**Rear door heat exchanger coil**

**Who needs it and why**
- Data centres whose racks give off more heat than the room's air conditioning can carry.
- A water-cooled coil, bolted into the rack's hinged rear door, cools the exhaust before it reaches the room.

**Goals**
- Take at least 13 kW out of 800 l/s of exhaust at 45 °C.
- No fans or electrical power: the servers' own fans push the air.
- Two people can swap it while the servers run. Dry mass is at most 40 kg.
- It should fill without trapped air, and drain where it hangs.

**Water**
- Supplied at 18 °C, always above the dew point, at up to 30 l/min.
- Pressure loss at most 0.3 bar.
- Rated for 20.7 bar (300 psi) and proof-tested at 1.5 times the rating. The loop normally runs at 3.5 bar.

**Fit**
- Room in the door: 2,020 mm high, 710 mm wide, 135 mm deep.
- The door's frame meets the coil's room side with M6 bolts in two upright rows, 619 mm apart. Measured down from the top hinge-side bolt:
  - hinge side: 0, 280, 560, 840, 1,120, 1,400 and 1,600 mm
  - latch side: 68, 102, 699, 1,003 and 1,600 mm
- Both hoses come up at the lower hinge corner. The supply hose ends in a female 3/4 NPT thread, the return hose in a male one.
- A hose can pull on its connection with 200 N, down or sideways.

**Business**
- 1,200 a year.
- A middle-priced product: cost matters, but a leak behind live servers costs more.

**Our shop**
- We work tube and sheet metal.
- The largest press die is 300 mm across.
- There is no brazing furnace. Joints are made by hand with a torch, so each one costs labour and can leak.

---

**How much surface, and which way the tubes run**

The bolt rows settle the width. They are 619 mm apart, and a bolt needs about 16 mm between its centre and the finned block, so the fins can be about 587 mm wide. Along the door I take 1,638 mm, which leaves the ends free for pipework. That face is 0.96 m², so 800 l/s arrives at only 0.83 m/s, which suits fans that weren't chosen to push through a coil.

A furnace-brazed core of flat tubes would be lighter, but we have no furnace. I use round copper tubes expanded into aluminium plate fins: the fin joints are then mechanical, and only the water joints need a torch.

The tubes could run across the door or up it. Across, at a pitch of 31.75 mm, there would be 51 tubes in each row. With three passes per circuit that makes 204 brazed tube ends, and at 27 l/min the water would creep at 0.14 m/s, well into laminar flow. Upright tubes need 18 circuits and 72 brazed ends. The price is that each circuit has a high loop and a low loop, which neither vent nor drain can reach. I drew it so because every joint hangs behind live servers, but whether the buyer will take it is still open.

Three rows carry the duty. The fins and their collars give 59 m². With an assumed 27.5 W/m²K and a fin efficiency of 0.88, the air side passes 1,430 W/K; in series with about 4,700 W/K on the water side, that is about 1,100 W/K. Against 890 W/K of air in counterflow, it recovers about 63% of the 27 K between air and water: 0.63 × 890 × 27 = 15 kW. Two rows come to about 12 kW by the same sum and miss the target. A fourth row would bring both headers to one end and save the long return pipe, but it adds about 7 kg of fin and tube and widens the casing, which takes the coil past 40 kg.

**Three passes, eighteen times over**

Water enters the front row, where the air leaves, and works back against the air. A return bend at the top leads it to the middle row, and a hairpin at the bottom leads it to the rear row. The tubes stand in equilateral triangles, so the rows are 27.5 mm apart and every turn has the same 15.9 mm radius.

At 27 l/min each circuit gets 1.5 l/min. In a 9.1 mm bore that is 0.38 m/s, a Reynolds number of about 3,600. Six circuits of nine passes would transfer heat better, but at 1.15 m/s the straight tube alone loses about 0.32 bar.

The headers are 22.2 × 1.2 mm copper tube, connected at mid-length. The flow splits there to 0.73 m/s, a velocity head of 270 Pa against nearly 2 kPa along a circuit. Fed from one end, the head would be four times as large, and the circuits would share the water badly.

**Fins from a small die**

The fins are 0.15 mm aluminium 1050, ten to the inch. A full-height fin is 587 mm long and our die is 300 mm, so each fin is two plates of 294 mm with 27 holes, meeting at a seam. At 1,200 coils of 640 fins the press tool is well used. It pierces the holes, draws a collar round each, cuts off and stacks. Each collar butts against the next fin and holds the 2.39 mm gap.

Collars are 9.8 mm inside and tubes 9.52 mm outside, so a tube 1.7 m long slides in with 0.28 mm to spare. A bullet then expands it to 9.88 mm, 0.08 mm tight. Both ends are held, so the wall thins and the length stays.

**A frame that holds tubes and meets the door**

Two end sheets and four supports, all 1.5 mm galvanised steel, divide the fins into five bays. They are turret-punched, collared and folded. The end sheets grip the expanded tubes. The supports have 10.2 mm holes, in which the tubes float. Tongues on the supports stand in slots in the rails and carry loads square to the face.

The two rails are laser-cut and folded from yellow-passivated 1.5 mm sheet. Their webs close the fins' long edges against bypassing air, and their 28 mm flanges point away from the fins, where bolts and hands can reach them. The 8 mm holes give an M6 bolt 1 mm all round.

**Bringing both ports to one corner**

Three passes put the headers at opposite ends. The return header is at the top, so its pipe runs down behind the fins' hinge-side edge and ends beside the supply. Both pipes are 22.2 mm tube, mandrel-bent at 35 mm radius: the return in the headers' 1.2 mm wall, the supply in 1.65 mm, because its port stands out beyond its clip. After bending, the supply is cut off 9 mm past the bend, just enough for the adapter's 7 mm cup. A thick copper saddle joins each to its header, with a 3.7 mm land round the port; on the return, an elbow comes between.

Rubber-lined clips help to take the hoses' pull and keep the pipes off the zinc: four on the return, one on the supply. Bought parts are the caps, elbow, threaded adapters, access valves, clips, standoffs, screws, rivets, shipping cap and plug, and tag. The two adapters differ as the hoses do, so the hoses can't be crossed.

**Order of assembly**

Standoffs are pressed into the rail and end sheet. Fins and sheets are stacked on rods, and the tubes are laced from the hairpin end. The rails go on and are riveted while the sheets can still slide. Only then are the tubes expanded and the 36 ends that take return bends belled. The headers, already fitted with their saddles, caps and valves, are brazed on while their joints lie open on both sides. The return bends follow, then the return pipe. Clips come after all the torch work, because their rubber would burn.

**Check against the brief**

- *13 kW:* about 15 kW estimated; to be tested. The supports' rear flanges and the return pipe shade about 8% of the inlet face, which eats into the margin. At 15 l/min the flow turns laminar and I expect only about 10 kW.
- *No fans or power:* met. At each tube row 65% of the section is open. The back pressure on the servers' fans is to be tested.
- *Water flow:* met, 27 l/min of the 30 allowed.
- *0.3 bar:* about 0.1 bar estimated, mostly in the pipes and their turns; to be tested.
- *Pressure:* to be tested, at 31 bar. The hairpin's outer wall thins to about 0.31 mm in the bend: 3.1 × 4.36 / 0.31 = 44 MPa. Between its tube holes the header sees 3.1 × 9.9 / 1.2 × 31.75 / 21.75 = 37 MPa. Annealed copper starts to yield at roughly 50 MPa, so every coil gets the proof test.
- *200 N on a connection:* to be tested. The supply port's mouth is 68 mm beyond its clip, so a sideways pull makes 200 × 68 / 510 mm³ = 27 MPa in the 1.65 mm wall. The bend just beyond the clip thins to 1.25 mm on its outside; were it that thin all round, it would see 200 × 68 / 408 = 33 MPa, still below yield for annealed tube. Flattening leaves a bend this tight about 55% of a straight tube's plastic moment: 0.55 × 35 = 19 N·m, and the pull makes 13.6 N·m. In the headers' 1.2 mm wall, with 35 mm of straight tube after the bend, the mouth would be 94 mm out: 200 × 94 / 394 = 48 MPa, and the bend would yield. A pull down bends the supply at its clip, 50 mm off the port's axis: 200 × 50 / 510 = 20 MPa. The return sees 27 MPa from a sideways pull; a pull down relies on its four clips gripping the pipe, at 50 N each. If they slipped, the leg up to the elbow would see at least 200 × 256 / 2 / 394 = 65 MPa and yield. Their grip must be measured before release; if it falls short, the pipe needs a stop ring brazed on above a clip, which isn't in the model.
- *Mass and swap:* mass met, 34.4 kg dry against 40. Two people lift it by the rails, at about 38 kg with the 4 litres that stay in; a swap with the servers running is still to be tried.
- *Room:* met, at 1,804 × 643 × 122 mm over ports, rails and fittings, in 2,020 × 710 × 135 mm.
- *Bolts and hoses:* met. The hole pattern is within 0.4 mm of the bolts' each way, and the holes give 1 mm. At the lower hinge corner the supply port is 3/4 NPT male and the return port female, to suit the hoses.
- *Filling without air:* the high loops can't be bled, so the coil is filled under a vacuum drawn at the vent valve; to be tested.
- *Draining in place:* missed. The drain and the opened ports let off about 3 litres, and the low loops keep about 4. The ports are capped for the lift, and the coil is emptied lying on its back. Will the buyer take that? No release before the answer: after a no, the tubes must run across the door, which means more brazed ends, narrower fins so that headers and turns clear the bolts, and circuits and duty worked out afresh. The model doesn't have that form.
- *Cost:* not costed. Material and the labour for 85 torch joints a coil, 102,000 a year, must be worked out before release.

One more weak spot: the copper tubes touch zinc in the sheets' collars. That is harmless only while the coil stays dry, so it relies on the water staying above the dew point.

design.py (build123d, millimetres) builds the pieces and their assembly, and ends with product, the parts list, where each made piece names the folder of its shop programs. Its other words: joins: how the copies of a body hold; flexible: thin and springy; order: each copy with the way it comes from, and how far; stands: false if it is held, hung or bolted down; mounted: what a wall, door or bench holds; set: formed after fitting; hosted: borne by the machine named in part_of; part_of: the larger machine; in_place: wound, tied or threaded where it sits; yearly: how many are made in a year; spec: the ratings, loads, sizes and flows of such a product; tools: tool points with their payload.

FILE: design.py
"""Rear door heat exchanger coil: three rows of 18 copper tubes in aluminium plate fins, 18 circuits of three passes.

It stands on end in the door of a rack 750 or 800 wide: +x is down, and the bottom rail is at the hinge.
"""
from math import cos, radians, sin, sqrt

from build123d import *


# Tube pattern
PITCH = 31.75
CIRCUITS = 18
ROWS = 3
STAGGER = 30  # the middle row lies half a pitch higher
ROW_PITCH = PITCH * cos(radians(STAGGER))
ROW_Y = [(row + 0.5) * ROW_PITCH for row in range(ROWS)]
ROW_Z = [PITCH / 2, PITCH, PITCH / 2]
HOLES = [(y, z + i * PITCH) for y, z in zip(ROW_Y, ROW_Z) for i in range(CIRCUITS)]
DEPTH = ROWS * ROW_PITCH
HEIGHT = (CIRCUITS + 0.5) * PITCH

# Fins
FIN_T, FIN_RIM_T = 0.15, 0.13  # the collars are modelled with a slight taper; the die leaves them straight
FIN_PITCH = 2.54  # 10 fins an inch
FIN_GAP = FIN_PITCH - FIN_T
FINS, BAY_PACKS = 32, 4  # fins in a pack, and packs that butt together in a bay
SEAMS = [0, HEIGHT / 2, HEIGHT]  # the fin die is 300 across, so each fin is two plates of 27 holes
RIPPLE_W, RIPPLE_DEPTH = 4, 1  # in the front edge, at each tube; the fins are otherwise flat, not corrugated
BAYS = 5
PACK = FINS * FIN_PITCH
BAY = BAY_PACKS * PACK

# Casing
SHEET_T = 1.5
BEND_R = 1.5
COLLAR_H = 1.5
CORNER = 4  # flanges and tabs end this far from a corner
END_FLANGE = 15
CLIP_FLANGE = 28  # the right end sheet's rear flange
TAB = 20
SUPPORT_HOLE = 10.2  # the tubes float in the supports
SUPPORT_FLANGE, EAR = 20, 25  # at the back
EAR_SLOT = 5.2  # takes up the scatter of the folded rails and tabs
TONGUE_W, TONGUE_L, TONGUE_PLAY = 24, 6, 0.25  # a support's tongues stand in the rails' webs and take a push on the face
SUPPORT_X = [(i + 1) * BAY + i * (SHEET_T + COLLAR_H) for i in range(BAYS - 1)]
BAY_X = [0] + [x + SHEET_T + COLLAR_H for x in SUPPORT_X]
LENGTH = BAY_X[-1] + BAY
PACK_X = [x + i * PACK for x in BAY_X for i in range(BAY_PACKS)]
RAIL_H, RAIL_R, RAIL_CORNER = 28, 3, 3
RAIL_OVERHANG = 25
MITRE_L, MITRE_Z = 14, 6  # the top rail's flanges are cut back at its right end, from this height up
BOTTOM_OVERHANG = 47
BOTTOM_NOSE_W = 40  # the rest of the overhang is cut away for the return header
MOUNT_D, MOUNT_Z = 8, 16  # for the door's M6 bolts
MOUNT_FIRST, MOUNT_PITCH, MOUNT_END, MOUNT_PAIR, MOUNT_MIDDLE = -32, 280, 70, 34, 304
BOTTOM_MOUNTS = [MOUNT_FIRST + i * MOUNT_PITCH for i in range(6)] + [LENGTH - MOUNT_END]
TOP_MOUNTS = [MOUNT_END - MOUNT_PAIR, MOUNT_END, (LENGTH - MOUNT_MIDDLE) / 2, (LENGTH + MOUNT_MIDDLE) / 2, LENGTH - MOUNT_END]
RIVET_D, RIVET_HOLE, RIVET_HEAD_D, RIVET_HEAD_H = 4, 4.2, 7, 2.4
RIVET_X, RIVET_Z = 12, 16  # from a sheet's face, and from the fins
TAB_RIVET_Y = [ROW_PITCH, 2 * ROW_PITCH]
WEB_RIVETS = [(x, y) for x in (-RIVET_X, LENGTH + RIVET_X) for y in TAB_RIVET_Y]
EAR_RIVETS = [x + RIVET_X for x in SUPPORT_X]

# Tubes are laced loose. A bullet then expands each leg with both its ends held, so that the wall thins and the length stays.
TUBE_D, TUBE_WALL = 9.52, 0.4
COLLAR_D, EXPANDED_D = 9.8, 9.88  # 0.28 loose for lacing, 0.08 tight once expanded
RING = TUBE_D ** 2 - (TUBE_D - 2 * TUBE_WALL) ** 2  # outside squared less bore squared: the same all along a tube
BRAZE_GAP = 0.1
TURN_R = PITCH / 2
HAIRPIN_TURN, BULLET_NOSE = 8, 3  # from the fins to the start of the turn; the taper that the bullet leaves
# The bells open outward, beyond the end sheet's flanges; a return bend seats on their taper.
BELL_MOUTH, BELL_L = 20, 6  # from the fins
BELL_TAPER, FLARE_L, FLARE_D = 2, 1, 11.5
BELL_D = sqrt((TUBE_D + BRAZE_GAP) ** 2 + RING)
RETURN_WALL, RETURN_LEG = 0.6, 8

HEADER_D, HEADER_WALL = 22.2, 1.2  # 7/8 in copper water tube
HEADER_BORE = HEADER_D - 2 * HEADER_WALL
HEADER_X = 42  # from the fins
HEADER_BOTTOM, HEADER_TOP = -1, 578
HEADER_HOLE, HEADER_ENTRY = 10, HEADER_X - 7  # the tubes are laced up to a stop plate, and end 2.9 inside the header's wall
SOCKET_D, SLEEVE_D, SOCKET_L = HEADER_D + BRAZE_GAP, 24.6, 7  # braze cups of ASME B16.50 fittings
CAP_DOME = 2

# Vent and drain. On end, each circuit has a high and a low loop, so the coil is filled under a vacuum drawn at the vent.
# To empty it, the drain lets the pressure off, the ports are capped, and it is laid on its back, where all circuits fall to the return port.
VALVE_Z, VENT_ANGLE, DRAIN_ANGLE = (CIRCUITS - 1) * PITCH, 45, 35  # from +x
VENT_TIP, DRAIN_TIP = -8.5, 9  # from the header's axis: the vent's tail reaches across to the crown, the drain's ends at the floor
TAIL_D, TAIL_BORE, TAIL_L, TAIL_HOLE = 6.35, 4.8, 35, 6.45
VALVE_AF, VALVE_HEX, VALVE_NECK, VALVE_L, VALVE_CAP_AF, VALVE_CAP_L = 11.1, 6, 9, 22, 12.7, 11  # 1/4 SAE flare, 7/16-20

# Connections leave the headers at the middle, so that the circuits' flows agree within 5%.
# They run behind the casing, in the door's plane, and end side by side at its lower hinge corner.
NOZZLE_Z, PORT_D = CIRCUITS / 2 * PITCH, 19.6
SUPPLY_ANGLE, RETURN_ANGLE = 90, 75  # from +x
# A saddle laps its header by three walls all round the port, and stiffens it; a pin through both locates it for brazing.
SADDLE_D, SADDLE_TIP, SADDLE_FLOOR = 27, 1, 14  # from the header's axis
DRILL_POINT = 118  # the cone on which a tube seats in the saddle
ELBOW_R, ELBOW_LEG, ELBOW_SHOULDER, ELBOW_NECK = 13, 8.5, 2, 21.6
NOZZLE_R = 35
SUPPLY_Z, SUPPLY_END, RETURN_END = 70, LENGTH + 86, LENGTH + 40
SUPPLY_WALL = 1.65  # thicker than the headers': the port's mouth is 68 beyond its clip
PIPE_D, PIPE_PITCH, PIPE_L = 26.7, 1.814, 16  # 3/4 NPT
HEX_L, MALE_AF, FEMALE_AF = 8, 28.6, 31.8  # a second spanner holds the hexagon when a hose is tightened
DUST_WALL, DUST_L = 1.5, 12  # shipping cap and plug

# Rubber-lined clips go on after all brazing: they take the hoses' pull, and keep the copper off the zinc.
CLIP_D, CLIP_W, CLIP_T, CLIP_REACH, CLIP_HOLE = 28.2, 15, 0.8, 26, 6.4  # DIN 3016-1 22 x 15
CLIP_SQUEEZE = 0.3  # of the lining
STANDOFF_D, STANDOFF_L = 8.7, 8
SCREW_D, SCREW_L, SCREW_HEAD_D, SCREW_HEAD_H, SCREW_KEY, SCREW_SOCKET = 6, 10, 10.5, 3.3, 4, 2
NOZZLE_Y = DEPTH - SHEET_T + STANDOFF_L + CLIP_D / 2
RETURN_Z = CLIP_REACH - RIVET_Z
CLIP_FIRST, CLIP_PITCH = 20, 543  # along the bottom rail
RETURN_CLIPS = [CLIP_FIRST + i * CLIP_PITCH for i in range(4)]
SUPPLY_CLIP_X, SUPPLY_CLIP_Z = HEADER_X - CLIP_REACH, 120
ELBOW_REACH = (NOZZLE_Y - ROW_Y[2]) / sin(radians(RETURN_ANGLE))
RETURN_X = ELBOW_REACH * cos(radians(RETURN_ANGLE)) - HEADER_X
SUPPLY_PATH = [(LENGTH + HEADER_X, ROW_Y[0] + SADDLE_FLOOR, NOZZLE_Z), (LENGTH + HEADER_X, NOZZLE_Y, NOZZLE_Z),
               (LENGTH + HEADER_X, NOZZLE_Y, SUPPLY_Z), (SUPPLY_END, NOZZLE_Y, SUPPLY_Z)]
RETURN_PATH = [(RETURN_X, NOZZLE_Y, NOZZLE_Z - ELBOW_R), (RETURN_X, NOZZLE_Y, RETURN_Z), (RETURN_END, NOZZLE_Y, RETURN_Z)]

# Inspection tag, stuck to the bottom rail and peeled off before the coil is bolted in
TAG_W, TAG_H, TAG_T, TAG_CORNER = 34, 96, 0.4, 10
TAG_X, TAG_Z, TAG_LEAN = LENGTH - 4, 5, 6


def fin_holes(half):
    return [(y, z - SEAMS[half]) for y, z in HOLES if SEAMS[half] < z < SEAMS[half + 1]]


def fin_outline(half):
    height = SEAMS[half + 1] - SEAMS[half]
    ripples = [point for y, z in reversed(fin_holes(half)) if y == ROW_Y[0]
               for point in ((0, z + RIPPLE_W / 2), (RIPPLE_DEPTH, z), (0, z - RIPPLE_W / 2))]
    return [(0, 0), (DEPTH, 0), (DEPTH, height), (0, height), *ripples]


def fin_pack(half):
    """Fins stacked along z; each collar butts against the next fin and sets the gap."""
    with BuildPart() as gap:
        Box(2 * HEIGHT, 2 * HEIGHT, FIN_GAP)
        with Locations(*fin_holes(half)):
            Cone(COLLAR_D / 2 + FIN_T, COLLAR_D / 2 + FIN_RIM_T, FIN_GAP, mode=Mode.SUBTRACT)
    with BuildPart() as pack:
        with BuildSketch():
            Polygon(*fin_outline(half), align=None)
            with Locations(*fin_holes(half)):
                Circle(COLLAR_D / 2, mode=Mode.SUBTRACT)
        extrude(amount=PACK)
        with Locations(*[(0, 0, i * FIN_PITCH + FIN_T + FIN_GAP / 2) for i in range(FINS)]):
            add(gap.part, mode=Mode.SUBTRACT)
    return pack.part


def make_bottom_fin_pack():
    return fin_pack(0)


def make_top_fin_pack():
    return fin_pack(1)


def channel(width, leg, radius=BEND_R):
    """Section of a folded channel: its back on the x axis, its legs toward +y."""
    with BuildSketch() as section:
        Rectangle(width, leg, align=Align.MIN)
        fillet(section.vertices().group_by(Axis.Y)[0], radius + SHEET_T)
        with Locations((SHEET_T, SHEET_T)):
            RectangleRounded(width - 2 * SHEET_T, 2 * leg, radius, align=Align.MIN, mode=Mode.SUBTRACT)
    return section.sketch


def collared(sheet, bore):
    """The sheet with a drawn collar round each tube hole."""
    with BuildPart() as pierced:
        add(sheet)
        with Locations(*HOLES):
            Cylinder((bore + SHEET_T) / 2, SHEET_T + COLLAR_H, align=(Align.CENTER, Align.CENTER, Align.MIN))
            Hole(bore / 2)
    return pierced.part


def end_sheet(rear_flange, standoffs):
    with BuildPart() as sheet:
        with BuildSketch(Plane.XZ.offset(-CORNER)):
            add(channel(DEPTH, rear_flange))
            with Locations((0, END_FLANGE)):
                Rectangle(DEPTH / 2, rear_flange, align=Align.MIN, mode=Mode.SUBTRACT)
        extrude(amount=2 * CORNER - HEIGHT)
        with BuildSketch(Plane.YZ.offset(CORNER)):
            add(channel(HEIGHT, TAB))
        extrude(amount=DEPTH - 2 * CORNER)
        with Locations(*[Plane.XZ * Pos(y, RIVET_X) for y in TAB_RIVET_Y]):
            Hole(RIVET_HOLE / 2)
        for z in standoffs:
            with Locations(Plane.YZ.offset(DEPTH) * Pos(z, SUPPLY_CLIP_X)):
                Hole(STANDOFF_D / 2, SHEET_T)
    return collared(sheet.part, COLLAR_D)


def make_left_end_sheet():
    return end_sheet(END_FLANGE, [])


def make_right_end_sheet():
    return end_sheet(CLIP_FLANGE, [SUPPLY_CLIP_Z])


def make_support():
    with BuildPart() as sheet:
        with BuildSketch(Plane.XZ) as angle:
            Rectangle(DEPTH + SHEET_T, SUPPORT_FLANGE, align=Align.MIN)
            fillet(angle.vertices().group_by(Axis.Y)[0].sort_by(Axis.X)[-1], BEND_R + SHEET_T)
            with Locations((DEPTH, SHEET_T)):
                RectangleRounded(2 * DEPTH, 2 * SUPPORT_FLANGE, BEND_R, align=(Align.MAX, Align.MIN), mode=Mode.SUBTRACT)
        extrude(amount=-HEIGHT)
        with BuildSketch(Plane.YZ.offset(DEPTH)):
            with Locations((-EAR, CORNER)):
                Rectangle(HEIGHT + 2 * EAR, SUPPORT_FLANGE - CORNER, align=Align.MIN)
            with Locations((-RIVET_Z, RIVET_X), (HEIGHT + RIVET_Z, RIVET_X)):
                SlotOverall(EAR_SLOT, RIVET_HOLE, mode=Mode.SUBTRACT)
        extrude(amount=SHEET_T)
        with BuildSketch():
            with Locations((DEPTH / 2, HEIGHT / 2)):
                Rectangle(TONGUE_W, HEIGHT + 2 * TONGUE_L)
        extrude(amount=SHEET_T)
    return collared(sheet.part, SUPPORT_HOLE)


def rail(overhang, mounts, standoffs, mitre):
    """A channel along x with its flanges up: mounting holes in front, rivet holes in the web and at the back, slots for the supports."""
    with BuildPart() as part:
        with BuildSketch(Plane.YZ.offset(-overhang)):
            add(channel(DEPTH, RAIL_H, RAIL_R))
        extrude(amount=overhang + LENGTH + RAIL_OVERHANG)
        with Locations((-RAIL_OVERHANG, BOTTOM_NOSE_W)):
            Box(overhang, DEPTH, RAIL_H, align=(Align.MAX, Align.MIN, Align.MIN), mode=Mode.SUBTRACT)
        if mitre:
            with BuildSketch(Plane.XZ * Pos(LENGTH + RAIL_OVERHANG, 0)):
                Polygon((0, MITRE_Z), (0, RAIL_H), (-mitre, RAIL_H), align=None)
            extrude(amount=-DEPTH, mode=Mode.SUBTRACT)
        fillet(part.edges().filter_by(Axis.Y).group_by(Axis.Z)[-1], RAIL_CORNER)
        with Locations(*[Plane.XZ * Pos(x, MOUNT_Z) for x in mounts]):
            Hole(MOUNT_D / 2, SHEET_T)
        with Locations(*[Plane.XZ.offset(-DEPTH) * Pos(x, RIVET_Z) for x in EAR_RIVETS], *WEB_RIVETS):
            Hole(RIVET_HOLE / 2, SHEET_T)
        with Locations(*[(x + SHEET_T / 2, DEPTH / 2) for x in SUPPORT_X]):
            Box(SHEET_T + TONGUE_PLAY, TONGUE_W + TONGUE_PLAY, RAIL_H, mode=Mode.SUBTRACT)
        for x in standoffs:
            with Locations(Plane.XZ.offset(-DEPTH) * Pos(x, RIVET_Z)):
                Hole(STANDOFF_D / 2, SHEET_T)
    return part.part


def make_top_rail():
    return rail(RAIL_OVERHANG, TOP_MOUNTS, [], MITRE_L)


def make_bottom_rail():
    return rail(BOTTOM_OVERHANG, BOTTOM_MOUNTS, RETURN_CLIPS, 0).mirror(Plane.XY)


def expanded(*stations):
    """A leg along x through stations (x, outside diameter)."""
    with BuildPart() as leg:
        with BuildSketch():
            Polygon(*[(x, sqrt(d ** 2 - RING) / 2) for x, d in stations], *[(x, d / 2) for x, d in reversed(stations)], align=None)
        revolve(axis=Axis.X)
    return leg.part


def u_tube(wall, start, turn, end):
    """A tube that runs along x from start to turn, bends back one pitch toward +y, and runs to end."""
    with BuildPart() as tube:
        with BuildLine():
            out = Line((start, 0), (turn, 0))
            TangentArc((turn, 0), (turn, PITCH), tangent=out % 1)
            Line((turn, PITCH), (end, PITCH))
        with BuildSketch(Plane.YZ.offset(start)):
            Circle(TUBE_D / 2)
            Circle(TUBE_D / 2 - wall, mode=Mode.SUBTRACT)
        sweep()
    return tube.part


BELL_SEAT, BULLET_END = BELL_L - BELL_MOUTH, LENGTH + SHEET_T + COLLAR_H + BULLET_NOSE
BELL = [(-BELL_MOUTH, FLARE_D), (FLARE_L - BELL_MOUTH, BELL_D), (BELL_SEAT, BELL_D), (BELL_SEAT + BELL_TAPER, EXPANDED_D)]
NECK = [(BULLET_END - BULLET_NOSE, EXPANDED_D), (BULLET_END, TUBE_D)]
HAIRPIN_BLANK = (TUBE_WALL, -BELL_MOUTH, LENGTH + HAIRPIN_TURN, -HEADER_ENTRY)
RETURN_BEND = (RETURN_WALL, BELL_SEAT, BELL_SEAT - RETURN_LEG, BELL_SEAT)


def make_straight_tube():
    return expanded(*BELL, (LENGTH + HEADER_ENTRY, EXPANDED_D))


def make_hairpin():
    with BuildPart() as hairpin:
        add(u_tube(TUBE_WALL, BULLET_END, LENGTH + HAIRPIN_TURN, BULLET_END))
        add(expanded(*BELL, *NECK))
        add(Pos(0, PITCH) * expanded((-HEADER_ENTRY, EXPANDED_D), *NECK))
    return hairpin.part


def make_return_bend():
    return u_tube(*RETURN_BEND)


def header_holes(tube_angle, port_angle, valve_angle):
    """(angle from +x, height, diameter) of each hole in a header's wall."""
    tubes = [(tube_angle, ROW_Z[0] + i * PITCH, HEADER_HOLE) for i in range(CIRCUITS)]
    return [*tubes, (port_angle, NOZZLE_Z, PORT_D), (valve_angle, VALVE_Z, TAIL_HOLE)]


SUPPLY_HOLES = header_holes(180, SUPPLY_ANGLE, DRAIN_ANGLE)
RETURN_HOLES = header_holes(0, RETURN_ANGLE, VENT_ANGLE)


def header(holes):
    with BuildPart() as tube:
        with BuildSketch(Plane.XY.offset(HEADER_BOTTOM)):
            Circle(HEADER_D / 2)
            Circle(HEADER_BORE / 2, mode=Mode.SUBTRACT)
        extrude(amount=HEADER_TOP - HEADER_BOTTOM)
        for angle, z, d in holes:
            with BuildSketch(Plane.YZ.rotated((0, 0, angle))):
                with Locations((0, z)):
                    Circle(d / 2)
            extrude(amount=HEADER_D, mode=Mode.SUBTRACT)
    return tube.part


def make_supply_header():
    return header(SUPPLY_HOLES)


def make_return_header():
    return header(RETURN_HOLES)


def make_header_cap():
    """The header ends at z = 0."""
    with BuildPart() as cap:
        with BuildSketch(Plane.XZ):
            with BuildLine():
                Polyline((SOCKET_D / 2, 0), (SOCKET_D / 2, -SOCKET_L), (SLEEVE_D / 2, -SOCKET_L), (SLEEVE_D / 2, HEADER_WALL))
                TangentArc((0, CAP_DOME + HEADER_WALL), (SLEEVE_D / 2, HEADER_WALL), tangent=(1, 0))
                Line((0, CAP_DOME + HEADER_WALL), (0, CAP_DOME))
                TangentArc((0, CAP_DOME), (SOCKET_D / 2, 0), tangent=(1, 0))
            make_face()
        revolve(axis=Axis.Z)
    return cap.part


def make_saddle():
    """Along x, from the header's axis: coped at one end, a socket at the other."""
    with BuildPart() as saddle:
        with BuildSketch(Plane.YZ.offset(SADDLE_TIP)):
            Circle(SADDLE_D / 2)
            Circle(PORT_D / 2, mode=Mode.SUBTRACT)
        extrude(amount=SADDLE_FLOOR + SOCKET_L - SADDLE_TIP)
        Hole(SOCKET_D / 2)
        with Locations(Plane.YZ.offset(SADDLE_FLOOR)):
            CounterSinkHole(PORT_D / 2, SOCKET_D / 2, SOCKET_L, DRILL_POINT)
            Cylinder(SOCKET_D / 2, SOCKET_L, align=(Align.CENTER, Align.CENTER, Align.MIN), mode=Mode.SUBTRACT)
    return saddle.part


def pipe(path, wall):
    """Tube as wide as the headers, bent at the corners of a path."""
    with BuildPart() as tube:
        with BuildLine() as line:
            FilletPolyline(*path, radius=NOZZLE_R)
        with BuildSketch(Plane(path[0], z_dir=Vector(path[1]) - Vector(path[0]))):
            Circle(HEADER_D / 2)
            Circle(HEADER_D / 2 - wall, mode=Mode.SUBTRACT)
        sweep(path=line.wire())
    return tube.part


def make_supply_nozzle():
    return pipe(SUPPLY_PATH, SUPPLY_WALL)


def make_return_nozzle():
    return pipe(RETURN_PATH, HEADER_WALL)


def make_elbow():
    """Its plain end points to -x, its cup to -z."""
    with BuildPart() as elbow:
        with BuildSketch(Plane.YZ.offset(-ELBOW_R)) as ring:
            Circle(HEADER_D / 2)
            Circle(HEADER_BORE / 2, mode=Mode.SUBTRACT)
        revolve(axis=Axis((-ELBOW_R, 0, -ELBOW_R), (0, 1, 0)), revolution_arc=90)
        extrude(ring.sketch, amount=-ELBOW_LEG)
        with BuildSketch(Plane.XY.offset(ELBOW_SHOULDER - ELBOW_R)):
            Circle(SLEEVE_D / 2)
            Circle(ELBOW_NECK / 2, mode=Mode.SUBTRACT)
        extrude(amount=-ELBOW_SHOULDER - SOCKET_L)
        with Locations((0, 0, -ELBOW_R - SOCKET_L / 2)):
            Cylinder(SOCKET_D / 2, SOCKET_L, mode=Mode.SUBTRACT)
    return elbow.part


def sweat_fitting(male):
    """Along x; the nozzle ends at x = 0."""
    with BuildPart() as fitting:
        with BuildSketch(Plane.YZ):
            Circle(SLEEVE_D / 2)
            Circle(SOCKET_D / 2, mode=Mode.SUBTRACT)
        extrude(amount=-SOCKET_L)
        with BuildSketch(Plane.YZ):
            RegularPolygon((MALE_AF if male else FEMALE_AF) / 2, 6, major_radius=False)
            Circle(HEADER_BORE / 2, mode=Mode.SUBTRACT)
        extrude(amount=HEX_L)
        with BuildSketch(Plane.YZ.offset(HEX_L)):
            Circle((PIPE_D if male else FEMALE_AF) / 2)
            Circle((HEADER_BORE if male else PIPE_D) / 2, mode=Mode.SUBTRACT)
        extrude(amount=PIPE_L)
    return fitting.part


def make_supply_fitting():
    return sweat_fitting(male=True)


def make_return_fitting():
    return sweat_fitting(male=False)


def make_shipping_cap():
    """Along x; the port's mouth is at x = 0."""
    with BuildPart() as cap:
        with BuildSketch(Plane.YZ.offset(DUST_WALL)):
            Circle(PIPE_D / 2 + DUST_WALL)
        extrude(amount=-DUST_WALL - DUST_L)
        with BuildSketch(Plane.YZ):
            Circle(PIPE_D / 2)
        extrude(amount=-DUST_L, mode=Mode.SUBTRACT)
    return cap.part

def make_shipping_plug():
    with BuildPart() as plug:
        with BuildSketch(Plane.YZ):
            RegularPolygon(MALE_AF / 2, 6, major_radius=False)
        extrude(amount=HEX_L / 2)
        with BuildSketch(Plane.YZ):
            Circle(PIPE_D / 2)
            Circle(PIPE_D / 2 - 2 * DUST_WALL, mode=Mode.SUBTRACT)
        extrude(amount=-DUST_L)
    return plug.part


def make_valve():
    """Along x, from the tip of its tail; its cap is on."""
    with BuildPart() as valve:
        with BuildSketch(Plane.YZ):
            Circle(TAIL_D / 2)
            Circle(TAIL_BORE / 2, mode=Mode.SUBTRACT)
        extrude(amount=TAIL_L)
        with BuildSketch(Plane.YZ.offset(TAIL_L)):
            RegularPolygon(VALVE_AF / 2, 6, major_radius=False)
        extrude(amount=VALVE_HEX)
        with BuildSketch(Plane.YZ.offset(TAIL_L + VALVE_L)):
            RegularPolygon(VALVE_CAP_AF / 2, 6, major_radius=False)
        extrude(amount=-VALVE_CAP_L)
        with BuildSketch(Plane.YZ.offset(TAIL_L + VALVE_HEX)):
            Circle(VALVE_NECK / 2)
        extrude(amount=VALVE_L - VALVE_HEX - VALVE_CAP_L)
    return valve.part

def make_clip():
    """Round a pipe along z; its tail points to +x and bears on its -y side."""
    with BuildPart() as clip:
        with BuildSketch():
            Circle(CLIP_D / 2)
            with Locations((0, -CLIP_D / 2)):
                Rectangle(CLIP_REACH + CLIP_W / 2, 2 * CLIP_T, align=Align.MIN)
            Circle(CLIP_D / 2 - CLIP_T, mode=Mode.SUBTRACT)
        extrude(amount=CLIP_W / 2, both=True)
        with Locations(Plane.XZ * Pos(CLIP_REACH, 0)):
            Hole(CLIP_HOLE / 2)
    return clip.part


def make_clip_lining():
    with BuildPart() as lining:
        with BuildSketch():
            Circle(CLIP_D / 2 - CLIP_T)
            Circle(HEADER_D / 2 - CLIP_SQUEEZE, mode=Mode.SUBTRACT)
        extrude(amount=CLIP_W / 2, both=True)
    return lining.part


def make_standoff():
    with BuildPart() as standoff:
        with BuildSketch():
            Circle(STANDOFF_D / 2)
            Circle(SCREW_D / 2, mode=Mode.SUBTRACT)
        extrude(amount=STANDOFF_L)
    return standoff.part


def make_screw():
    with BuildPart() as screw:
        with BuildSketch(Plane.XZ):
            with BuildLine():
                Polyline((SCREW_HEAD_D / 2, 0), (SCREW_D / 2, 0), (SCREW_D / 2, -SCREW_L), (0, -SCREW_L), (0, SCREW_HEAD_H), (SCREW_KEY * 0.6, SCREW_HEAD_H))
                RadiusArc((SCREW_KEY * 0.6, SCREW_HEAD_H), (SCREW_HEAD_D / 2, 0), SCREW_D)
            make_face()
        revolve(axis=Axis.Z)
        with BuildSketch(Plane.XY.offset(SCREW_HEAD_H)):
            RegularPolygon(SCREW_KEY / 2, 6, major_radius=False)
        extrude(amount=-SCREW_SOCKET, mode=Mode.SUBTRACT)
    return screw.part


def make_rivet():
    with BuildPart() as rivet:
        with BuildSketch(Plane.XZ):
            with BuildLine():
                ThreePointArc((0, RIVET_HEAD_H), (RIVET_D / 2, RIVET_HEAD_H * 0.75), (RIVET_HEAD_D / 2, 0))
                Polyline((RIVET_HEAD_D / 2, 0), (RIVET_D / 2, 0), (RIVET_D / 2, -SHEET_T), (0, -SHEET_T), (0, RIVET_HEAD_H))
            make_face()
        revolve(axis=Axis.Z)
        mirror(about=Plane.XY.offset(-SHEET_T))
    return rivet.part


def make_tag():
    with BuildPart() as tag:
        with BuildSketch(Plane.XZ) as card:
            Rectangle(TAG_W, TAG_H, align=(Align.CENTER, Align.MIN))
            chamfer(card.vertices().group_by(Axis.Y)[0], TAG_CORNER)
        extrude(amount=TAG_T)
    return tag.part


CORE = Pos(0, 0, RAIL_H)
ACROSS = Location(Plane.YZ)  # stands a fin pack or a sheet across the tubes
SUPPLY = CORE * Pos(LENGTH + HEADER_X, ROW_Y[0])
RETURN = CORE * Pos(-HEADER_X, ROW_Y[2])
SUPPLY_BRANCH = SUPPLY * Pos(0, 0, NOZZLE_Z) * Rot(0, 0, SUPPLY_ANGLE)
RETURN_BRANCH = RETURN * Pos(0, 0, NOZZLE_Z) * Rot(0, 0, RETURN_ANGLE)
DRAIN = SUPPLY * Pos(0, 0, VALVE_Z) * Rot(0, 0, DRAIN_ANGLE) * Pos(DRAIN_TIP, 0)
VENT = RETURN * Pos(0, 0, VALVE_Z) * Rot(0, 0, VENT_ANGLE) * Pos(VENT_TIP, 0)
SUPPLY_PORT, RETURN_PORT = CORE * Pos(SUPPLY_PATH[-1]), CORE * Pos(RETURN_PATH[-1])
CLIPS = [*(CORE * Pos(x, NOZZLE_Y, RETURN_Z) * Rot(0, 90, 0) for x in RETURN_CLIPS),
         CORE * Pos(LENGTH + HEADER_X, NOZZLE_Y, SUPPLY_CLIP_Z) * Rot(0, 180, 0)]
CLIP_FOOT = Pos(CLIP_REACH, -CLIP_D / 2) * Rot(-90, 0, 0)
HEADER_ENDS = [at * end for at in (SUPPLY, RETURN) for end in (Pos(0, 0, HEADER_TOP), Pos(0, 0, HEADER_BOTTOM) * Rot(180, 0, 0))]


def row(n):
    return [CORE * Pos(0, ROW_Y[n], ROW_Z[n] + i * PITCH) for i in range(CIRCUITS)]


if __name__ == "__main__":
    bottom_pack, top_pack, support = make_bottom_fin_pack(), make_top_fin_pack(), make_support()
    straight_tube, hairpin, return_bend = make_straight_tube(), make_hairpin(), make_return_bend()
    cap, saddle, valve = make_header_cap(), make_saddle(), make_valve()
    clip, lining, standoff, screw, rivet = make_clip(), make_clip_lining(), make_standoff(), make_screw(), make_rivet()
    assembly = Compound(children=[
        CORE * make_bottom_rail(),  # Bottom rail-1
        CORE * Pos(0, 0, HEIGHT) * make_top_rail(),  # Top rail-1
        CORE * Pos(0, DEPTH) * Rot(0, 0, 180) * ACROSS * make_left_end_sheet(),  # Left end sheet-1
        CORE * Pos(LENGTH, 0) * ACROSS * make_right_end_sheet(),  # Right end sheet-1
        *[CORE * Pos(x, 0) * ACROSS * support for x in SUPPORT_X],  # Support
        *[CORE * Pos(x, 0) * ACROSS * bottom_pack for x in PACK_X],  # Bottom fin pack
        *[CORE * Pos(x, 0, SEAMS[1]) * ACROSS * top_pack for x in PACK_X],  # Top fin pack
        *[at * straight_tube for at in row(0)],  # Straight tube
        *[at * Rot(-STAGGER, 0, 0) * hairpin for at in row(1)],  # Hairpin
        *[at * Rot(STAGGER, 0, 0) * return_bend for at in row(0)],  # Return bend
        SUPPLY * make_supply_header(),  # Supply header-1
        RETURN * make_return_header(),  # Return header-1
        *[at * cap for at in HEADER_ENDS],  # Header cap
        *[at * saddle for at in (SUPPLY_BRANCH, RETURN_BRANCH)],  # Saddle
        *[at * valve for at in (DRAIN, VENT)],  # Access valve
        RETURN_BRANCH * Pos(ELBOW_REACH, 0) * make_elbow(),  # Elbow-1
        CORE * make_supply_nozzle(),  # Supply nozzle-1
        CORE * make_return_nozzle(),  # Return nozzle-1
        SUPPLY_PORT * make_supply_fitting(),  # Supply fitting-1
        RETURN_PORT * make_return_fitting(),  # Return fitting-1
        SUPPLY_PORT * Pos(HEX_L + PIPE_L, 0) * make_shipping_cap(),  # Shipping cap-1
        RETURN_PORT * Pos(HEX_L + PIPE_L, 0) * make_shipping_plug(),  # Shipping plug-1
        *[at * clip for at in CLIPS],  # Pipe clip
        *[at * lining for at in CLIPS],  # Clip lining
        *[at * CLIP_FOOT * Pos(0, 0, -STANDOFF_L) * standoff for at in CLIPS],  # Standoff
        *[at * CLIP_FOOT * Pos(0, 0, 2 * CLIP_T) * screw for at in CLIPS],  # Clip screw
        *[CORE * Pos(x, y, z + SHEET_T) * rivet for z in (0, HEIGHT) for x, y in WEB_RIVETS],  # Rivet
        *[CORE * Pos(x, DEPTH + SHEET_T, z) * Rot(-90, 0, 0) * rivet for z in (-RIVET_Z, HEIGHT + RIVET_Z) for x in EAR_RIVETS],  # Rivet
        Pos(TAG_X, 0, TAG_Z) * Rot(0, -TAG_LEAN, 0) * make_tag(),  # Tag-1
    ])


def copies(name, last, first=1):
    return [f"{name}-{i}" for i in range(first, last + 1)]


def put(names, way, travel):
    return {"put": names, "from": way, "travel": travel}


STRAIGHTS, HAIRPINS, BENDS = copies("Straight tube", CIRCUITS), copies("Hairpin", CIRCUITS), copies("Return bend", CIRCUITS)
BOTTOM_PACKS, TOP_PACKS = copies("Bottom fin pack", len(PACK_X)), copies("Top fin pack", len(PACK_X))
PIPE_CLIPS, LININGS, STANDOFFS = (copies(name, len(CLIPS)) for name in ("Pipe clip", "Clip lining", "Standoff"))
LEFT, RIGHT, FRONT, BACK, UP, DOWN = [-1, 0, 0], [1, 0, 0], [0, -1, 0], [0, 1, 0], [0, 0, 1], [0, 0, -1]

joins = [[tube, holder, "crimp"] for i in range(CIRCUITS) for tube in (STRAIGHTS[i], HAIRPINS[i])
         for holder in [*(BOTTOM_PACKS if i < CIRCUITS / 2 else TOP_PACKS), "Left end sheet-1", "Right end sheet-1"]]
joins += [[bend, tube, "solder"] for tubes in (STRAIGHTS, HAIRPINS) for bend, tube in zip(BENDS, tubes)]
joins += [[tube, f"{side} header-1", "solder"] for side, tubes in (("Supply", STRAIGHTS), ("Return", HAIRPINS)) for tube in tubes]
bench = []
for n, side, branch, tail, outlet in ((1, "Supply", SUPPLY_BRANCH, DRAIN, "Supply nozzle-1"), (2, "Return", RETURN_BRANCH, VENT, "Elbow-1")):
    manifold, seat, access = f"{side} header-1", f"Saddle-{n}", f"Access valve-{n}"
    top, bottom = copies("Header cap", 2 * n, 2 * n - 1)
    joins += [[name, manifold, "solder"] for name in (top, bottom, seat, access)]
    joins += [[outlet, seat, "solder"], [f"{side} fitting-1", f"{side} nozzle-1", "solder"]]
    bench.append({"group": side, "steps": [
        {"put": [manifold]}, put([top], UP, 20), put([bottom], DOWN, 20), put([access], tail.x_axis.direction, 30),
        put([seat], branch.x_axis.direction, 20), put([outlet], branch.x_axis.direction, 20)]})
bench[0]["steps"].append(put(["Supply fitting-1"], RIGHT, 20))
bench.append({"group": "Downpipe", "steps": [{"put": ["Return nozzle-1"]}, put(["Return fitting-1"], RIGHT, 20)]})
joins += [["Return nozzle-1", "Elbow-1", "solder"], ["Tag-1", "Bottom rail-1", "glue"]]
clipped = [("Return nozzle-1", "Bottom rail-1")] * len(RETURN_CLIPS) + [("Supply nozzle-1", "Right end sheet-1")]
for rubber, post, (tube, sheet) in zip(LININGS, STANDOFFS, clipped):
    joins += [[rubber, tube, "clamp"], [post, sheet, "press"]]

# The packs come off the press on stacking rods, which keep their holes in line until the tubes are laced.
stack = [{"put": ["Left end sheet-1"]}]
for bay, sheet in enumerate(copies("Support", BAYS - 1) + ["@Right end"]):
    stack += [put([pack], [1, -1, 1], 30) for packs in (BOTTOM_PACKS, TOP_PACKS) for pack in packs[bay * BAY_PACKS:(bay + 1) * BAY_PACKS]]
    stack.append(put([sheet], [1, 1, 0], 30))

PIPE_THREAD = {"d": PIPE_D, "pitch": PIPE_PITCH, "from": [HEX_L + PIPE_L, 0, 0], "to": [HEX_L, 0, 0]}
DUST_THREAD = {**PIPE_THREAD, "from": [0, 0, 0], "to": [-DUST_L, 0, 0]}
P_CLIP = "P-clip DIN 3016-1 22 x 15, stainless band with EPDM lining"
product = {
    "name": "Rear door heat exchanger coil",
    "yearly": 1200,
    "pieces": {
        "Bottom fin pack": {"folder": "bottom_fin_pack", "material": "aluminium 1050-H14", "finish": "aluminium"},
        "Top fin pack": {"folder": "top_fin_pack", "material": "aluminium 1050-H14", "finish": "aluminium"},
        "Left end sheet": {"folder": "left_end_sheet", "material": "galvanised steel DX51D", "finish": "zinc steel"},
        "Right end sheet": {"folder": "right_end_sheet", "material": "galvanised steel DX51D", "finish": "zinc steel"},
        "Support": {"folder": "support", "material": "galvanised steel DX51D", "finish": "zinc steel"},
        "Top rail": {"folder": "top_rail", "material": "galvanised steel DX51D", "finish": "#d9cb9e yellow-passivated zinc"},
        "Bottom rail": {"folder": "bottom_rail", "material": "galvanised steel DX51D", "finish": "#d9cb9e yellow-passivated zinc"},
        "Straight tube": {"folder": "straight_tube", "material": "copper", "finish": "copper", "set": True},
        "Hairpin": {"folder": "hairpin", "material": "copper", "finish": "copper", "set": True},
        "Return bend": {"folder": "return_bend", "material": "copper", "finish": "copper"},
        "Supply header": {"folder": "supply_header", "material": "copper", "finish": "#8a625a copper"},
        "Return header": {"folder": "return_header", "material": "copper", "finish": "#8a625a copper"},
        "Saddle": {"folder": "saddle", "material": "copper", "finish": "#8a625a copper"},
        "Supply nozzle": {"folder": "supply_nozzle", "material": "copper", "finish": "copper"},
        "Return nozzle": {"folder": "return_nozzle", "material": "copper", "finish": "copper"},
        "Header cap": {"bought": "wrought braze cap for 7/8 in OD tube, ASME B16.50", "material": "copper", "finish": "#5a403a copper"},
        "Elbow": {"bought": "wrought braze street elbow 90 deg for 7/8 in OD tube, ASME B16.50", "material": "copper", "finish": "copper"},
        "Access valve": {"bought": "access valve 1/4 SAE flare with EPDM core and cap, on a 1/4 in copper tail", "material": "brass CW617N", "finish": "brass"},
        # The male fitting screws into the door's hose. Pipe threads are tapered, and modelled straight
        "Supply fitting": {"bought": "sweat adapter, 7/8 in OD tube x 3/4 NPT male", "material": "copper", "finish": "copper", "hosted": True, "threads": [{"male": True, **PIPE_THREAD}]},
        "Return fitting": {"bought": "sweat adapter, 7/8 in OD tube x 3/4 NPT female", "material": "copper", "finish": "copper", "threads": [{"male": False, **PIPE_THREAD}]},
        # Cap and plug come off for the hoses, and go back on when the coil is taken out.
        "Shipping cap": {"bought": "threaded shipping cap 3/4 NPT", "material": "HDPE", "finish": "red plastic", "threads": [{"male": False, **DUST_THREAD}]},
        "Shipping plug": {"bought": "threaded shipping plug 3/4 NPT", "material": "HDPE", "finish": "red plastic", "threads": [{"male": True, **DUST_THREAD}]},
        "Pipe clip": {"bought": P_CLIP, "material": "stainless steel 304", "finish": "stainless steel", "flexible": True},
        "Clip lining": {"bought": P_CLIP, "material": "rubber EPDM", "finish": "black rubber"},
        "Standoff": {"bought": "STANDOFF M6x8"},
        "Clip screw": {"bought": "ISO7380 M6x10", "finish": "zinc steel"},
        "Rivet": {"bought": "RIVET 4x3"},
        "Tag": {"bought": "self-adhesive manila inspection tag 34 x 96", "material": "card", "finish": "#aaa384 paint", "grams": 1},
    },
    "joins": joins,
    "order": [
        {"group": "Right end", "steps": [{"put": ["Right end sheet-1"]}, put(STANDOFFS[-1:], FRONT, 15)]},
        {"group": "Hinge rail", "steps": [{"put": ["Bottom rail-1"]}, put(STANDOFFS[:-1], FRONT, 15)]},
        *stack,
        put(STRAIGHTS + HAIRPINS, RIGHT, LENGTH + 50),
        put(["@Hinge rail"], DOWN, 40), put(["Top rail-1"], UP, 40),
        put(copies("Rivet", 4), DOWN, 40), put(copies("Rivet", 8, 5), UP, 40), put(copies("Rivet", 16, 9), BACK, 20),
        # The sheets still slide to meet the rails' holes; the tubes are expanded and belled once the frame is riveted.
        # The headers' joints are brazed while they lie open on both sides, before the bends and the return nozzle go on.
        *bench, put(["@Supply"], RIGHT, 30), put(["@Return"], LEFT, 30),
        put(BENDS, LEFT, 30), put(["@Downpipe"], DOWN, 20),
        *({"put": list(pair), "in_place": "opened"} for pair in zip(PIPE_CLIPS, LININGS)), put(copies("Clip screw", len(CLIPS)), BACK, 20),
        put(["Shipping cap-1", "Shipping plug-1"], RIGHT, 20),
        put(["Tag-1"], FRONT, 20),
    ],
    "stands": False,
    "mounted": ["Bottom rail-1", "Top rail-1"],
    "part_of": "rear door of a server rack",
    "spec": {
        "grams": 34400,
        "mates": [["Supply fitting-1", "3/4 NPT"], ["Return fitting-1", "3/4 NPT"]],
        # Two people lift it by its rails, once the hoses and the door's own bolts are off.
        "swap": {"pull": BACK, "grip": "Top rail-1", "tools": True},
        "air": {"in": BACK, "watts": 15000, "rise": 15, "m_s": 0.9, "inlet": 45},
        # 27 l/min keeps the flow in the tubes out of the laminar range; 20.7 bar is the rating, 3.5 the service pressure.
        "loop": {"of": "water", "lpm": 27, "bar": 20.7, "inlet": 18},
        "flows": [{"of": "water", "bar": 20.7, "bore": 8,
                   "in": (SUPPLY_PORT * Pos(HEX_L / 2, 0)).position,
                   "out": (RETURN_PORT * Pos(HEX_L / 2, 0)).position}],
        "loads": [*({"in": name, "bar": 20.7} for name in ("Supply header-1", "Hairpin-1")),
                  *({"on": name, "newtons": 200, "way": way} for name in ("Supply fitting-1", "Return fitting-1") for way in (DOWN, RIGHT))],
    },
}
